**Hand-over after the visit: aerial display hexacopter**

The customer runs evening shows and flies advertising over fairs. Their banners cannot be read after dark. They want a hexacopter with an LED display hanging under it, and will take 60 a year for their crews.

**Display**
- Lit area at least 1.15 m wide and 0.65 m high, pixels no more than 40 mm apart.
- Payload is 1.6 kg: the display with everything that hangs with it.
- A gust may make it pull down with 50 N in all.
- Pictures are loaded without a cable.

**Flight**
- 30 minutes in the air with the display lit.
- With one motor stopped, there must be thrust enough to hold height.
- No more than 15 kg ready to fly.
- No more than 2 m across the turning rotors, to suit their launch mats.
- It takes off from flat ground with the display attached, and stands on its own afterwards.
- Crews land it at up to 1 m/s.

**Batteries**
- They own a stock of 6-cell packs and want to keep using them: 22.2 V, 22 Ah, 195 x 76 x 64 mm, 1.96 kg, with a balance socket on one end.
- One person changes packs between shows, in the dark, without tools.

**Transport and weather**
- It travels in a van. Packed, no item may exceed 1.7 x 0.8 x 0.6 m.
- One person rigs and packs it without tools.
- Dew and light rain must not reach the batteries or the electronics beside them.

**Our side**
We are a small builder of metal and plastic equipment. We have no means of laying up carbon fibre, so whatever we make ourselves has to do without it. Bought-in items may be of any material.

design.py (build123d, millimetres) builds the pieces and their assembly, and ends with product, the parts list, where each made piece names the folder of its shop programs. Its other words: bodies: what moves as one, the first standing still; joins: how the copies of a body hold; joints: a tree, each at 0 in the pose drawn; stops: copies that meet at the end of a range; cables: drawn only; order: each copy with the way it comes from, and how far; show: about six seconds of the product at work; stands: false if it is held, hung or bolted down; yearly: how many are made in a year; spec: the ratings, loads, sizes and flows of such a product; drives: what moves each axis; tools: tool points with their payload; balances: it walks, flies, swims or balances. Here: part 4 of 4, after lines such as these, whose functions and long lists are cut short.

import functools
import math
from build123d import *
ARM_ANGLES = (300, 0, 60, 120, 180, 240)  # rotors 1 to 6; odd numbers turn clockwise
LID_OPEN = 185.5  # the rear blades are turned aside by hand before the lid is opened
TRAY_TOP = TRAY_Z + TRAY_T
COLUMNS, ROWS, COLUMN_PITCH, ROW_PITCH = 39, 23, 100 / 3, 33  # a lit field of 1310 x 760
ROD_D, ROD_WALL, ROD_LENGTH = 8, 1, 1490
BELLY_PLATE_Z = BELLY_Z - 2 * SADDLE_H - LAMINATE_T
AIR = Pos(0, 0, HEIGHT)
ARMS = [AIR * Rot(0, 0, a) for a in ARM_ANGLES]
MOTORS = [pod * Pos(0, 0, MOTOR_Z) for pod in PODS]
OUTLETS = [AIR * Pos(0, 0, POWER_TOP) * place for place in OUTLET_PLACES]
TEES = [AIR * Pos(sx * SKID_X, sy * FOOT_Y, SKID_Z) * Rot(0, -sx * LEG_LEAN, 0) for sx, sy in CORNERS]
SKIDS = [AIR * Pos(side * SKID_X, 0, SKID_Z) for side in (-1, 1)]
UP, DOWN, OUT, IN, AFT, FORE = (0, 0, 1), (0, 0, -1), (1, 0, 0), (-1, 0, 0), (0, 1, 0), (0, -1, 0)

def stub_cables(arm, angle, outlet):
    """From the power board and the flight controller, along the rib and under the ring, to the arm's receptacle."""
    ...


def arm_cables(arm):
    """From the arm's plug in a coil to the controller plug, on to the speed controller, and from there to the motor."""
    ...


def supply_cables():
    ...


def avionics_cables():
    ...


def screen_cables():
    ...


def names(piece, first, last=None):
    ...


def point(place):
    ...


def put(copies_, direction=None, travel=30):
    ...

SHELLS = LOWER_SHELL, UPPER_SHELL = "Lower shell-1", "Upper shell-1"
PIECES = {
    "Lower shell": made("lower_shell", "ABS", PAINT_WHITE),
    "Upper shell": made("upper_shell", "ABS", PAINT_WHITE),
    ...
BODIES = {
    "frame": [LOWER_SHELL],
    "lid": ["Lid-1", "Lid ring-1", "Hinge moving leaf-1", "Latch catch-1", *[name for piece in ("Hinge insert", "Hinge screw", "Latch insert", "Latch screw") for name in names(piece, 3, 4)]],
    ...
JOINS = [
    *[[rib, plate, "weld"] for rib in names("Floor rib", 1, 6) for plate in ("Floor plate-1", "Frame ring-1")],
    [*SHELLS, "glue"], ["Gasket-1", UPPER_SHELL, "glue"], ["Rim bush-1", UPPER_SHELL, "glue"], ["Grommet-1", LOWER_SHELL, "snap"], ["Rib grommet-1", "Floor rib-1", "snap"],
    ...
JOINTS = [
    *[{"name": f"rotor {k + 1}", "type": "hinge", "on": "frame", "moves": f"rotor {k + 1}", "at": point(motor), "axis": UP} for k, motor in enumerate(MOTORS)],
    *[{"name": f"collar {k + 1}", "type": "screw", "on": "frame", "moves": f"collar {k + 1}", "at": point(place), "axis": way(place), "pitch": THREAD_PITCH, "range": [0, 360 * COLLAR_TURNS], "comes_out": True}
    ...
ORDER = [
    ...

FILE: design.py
    {"group": "screen", "steps": [
        put("Screen cloth-1"), *[put(f"@row {k}", FORE, 10) for k in range(1, ROWS + 1)],
        put(names("Screen rod", 1, 2), OUT, ROD_LENGTH), put(["Rod cap-1", "Rod cap-3"], IN, 15), put(["Rod cap-2", "Rod cap-4"], OUT, 15),
        put(names("Hanger link", 1, 2), UP, 15), {"put": names("Hanger loop", 1, 2), "in_place": "tied"}]},
    put("@screen", DOWN, 20), {"put": names("Hanger tie", 1, 2), "in_place": "tied"}, put("Screen plug-1", FORE),
]


def spin(turns):
    return {f"rotor {k + 1}": 360 * turns * (1 if k % 2 else -1) for k in range(len(ARMS))}


product = {
    "name": "Hexacopter with aerial LED display",
    "yearly": 60,
    "pieces": PIECES,
    "bodies": BODIES,
    "joins": JOINS,
    "joints": JOINTS,
    "stops": [{"joint": "lid", "at": LID_OPEN, "between": ["Lid-1", UPPER_SHELL]}],
    "drives": [{"joint": f"rotor {k}", "by": [f"Motor stator-{k}", f"Motor bell-{k}"], "rated": 1.1, "peak": 1.8, "speed": 30600, "brake": False} for k in range(1, len(ARMS) + 1)],
    "tools": [{"on": "Belly plate-1", "at": point(AIR * Pos(0, 0, BELLY_PLATE_Z)), "payload_kg": 1.6}],  # the payload is the screen itself
    "balances": True,
    "stands": False,
    "cables": [*[lead for arm_place, a, outlet in zip(ARMS, ARM_ANGLES, OUTLETS) for lead in stub_cables(arm_place, a, outlet) + arm_cables(arm_place)], *supply_cables(), *avionics_cables(), *screen_cables()],
    "order": ORDER,
    "show": [
        {"move": spin(1), "seconds": 1},
        {"light": True, "move": spin(4) | {"hangers": 8, "screen": 14}, "seconds": 1.5, "steady": True},
        {"move": spin(9) | {"hangers": -8, "screen": -14}, "seconds": 2, "steady": True},
        {"move": spin(13) | {"hangers": 0, "screen": 0}, "seconds": 1.5, "steady": True},
    ],
    "spec": {"grams": 12000, "volts": 44.4, "watts": 1550, "run_hours": 0.5, "loads": [
        {"on": "Motor plate-2", "newtons": 53, "way": UP, "at": point(MOTORS[1])},  # one rotor's full thrust
        {"on": "Tray-1", "newtons": 100, "way": DOWN, "at": point(AIR * Pos(0, 0, TRAY_TOP))},  # the packs at 2.6 g
        {"on": "Skid tee-1", "newtons": 190, "way": UP, "at": point(TEES[0])},  # a firm landing, at 1 m/s
        {"on": "Skid-1", "newtons": 25, "way": DOWN, "at": point(SKIDS[0])}]},  # half the screen in a gust
}
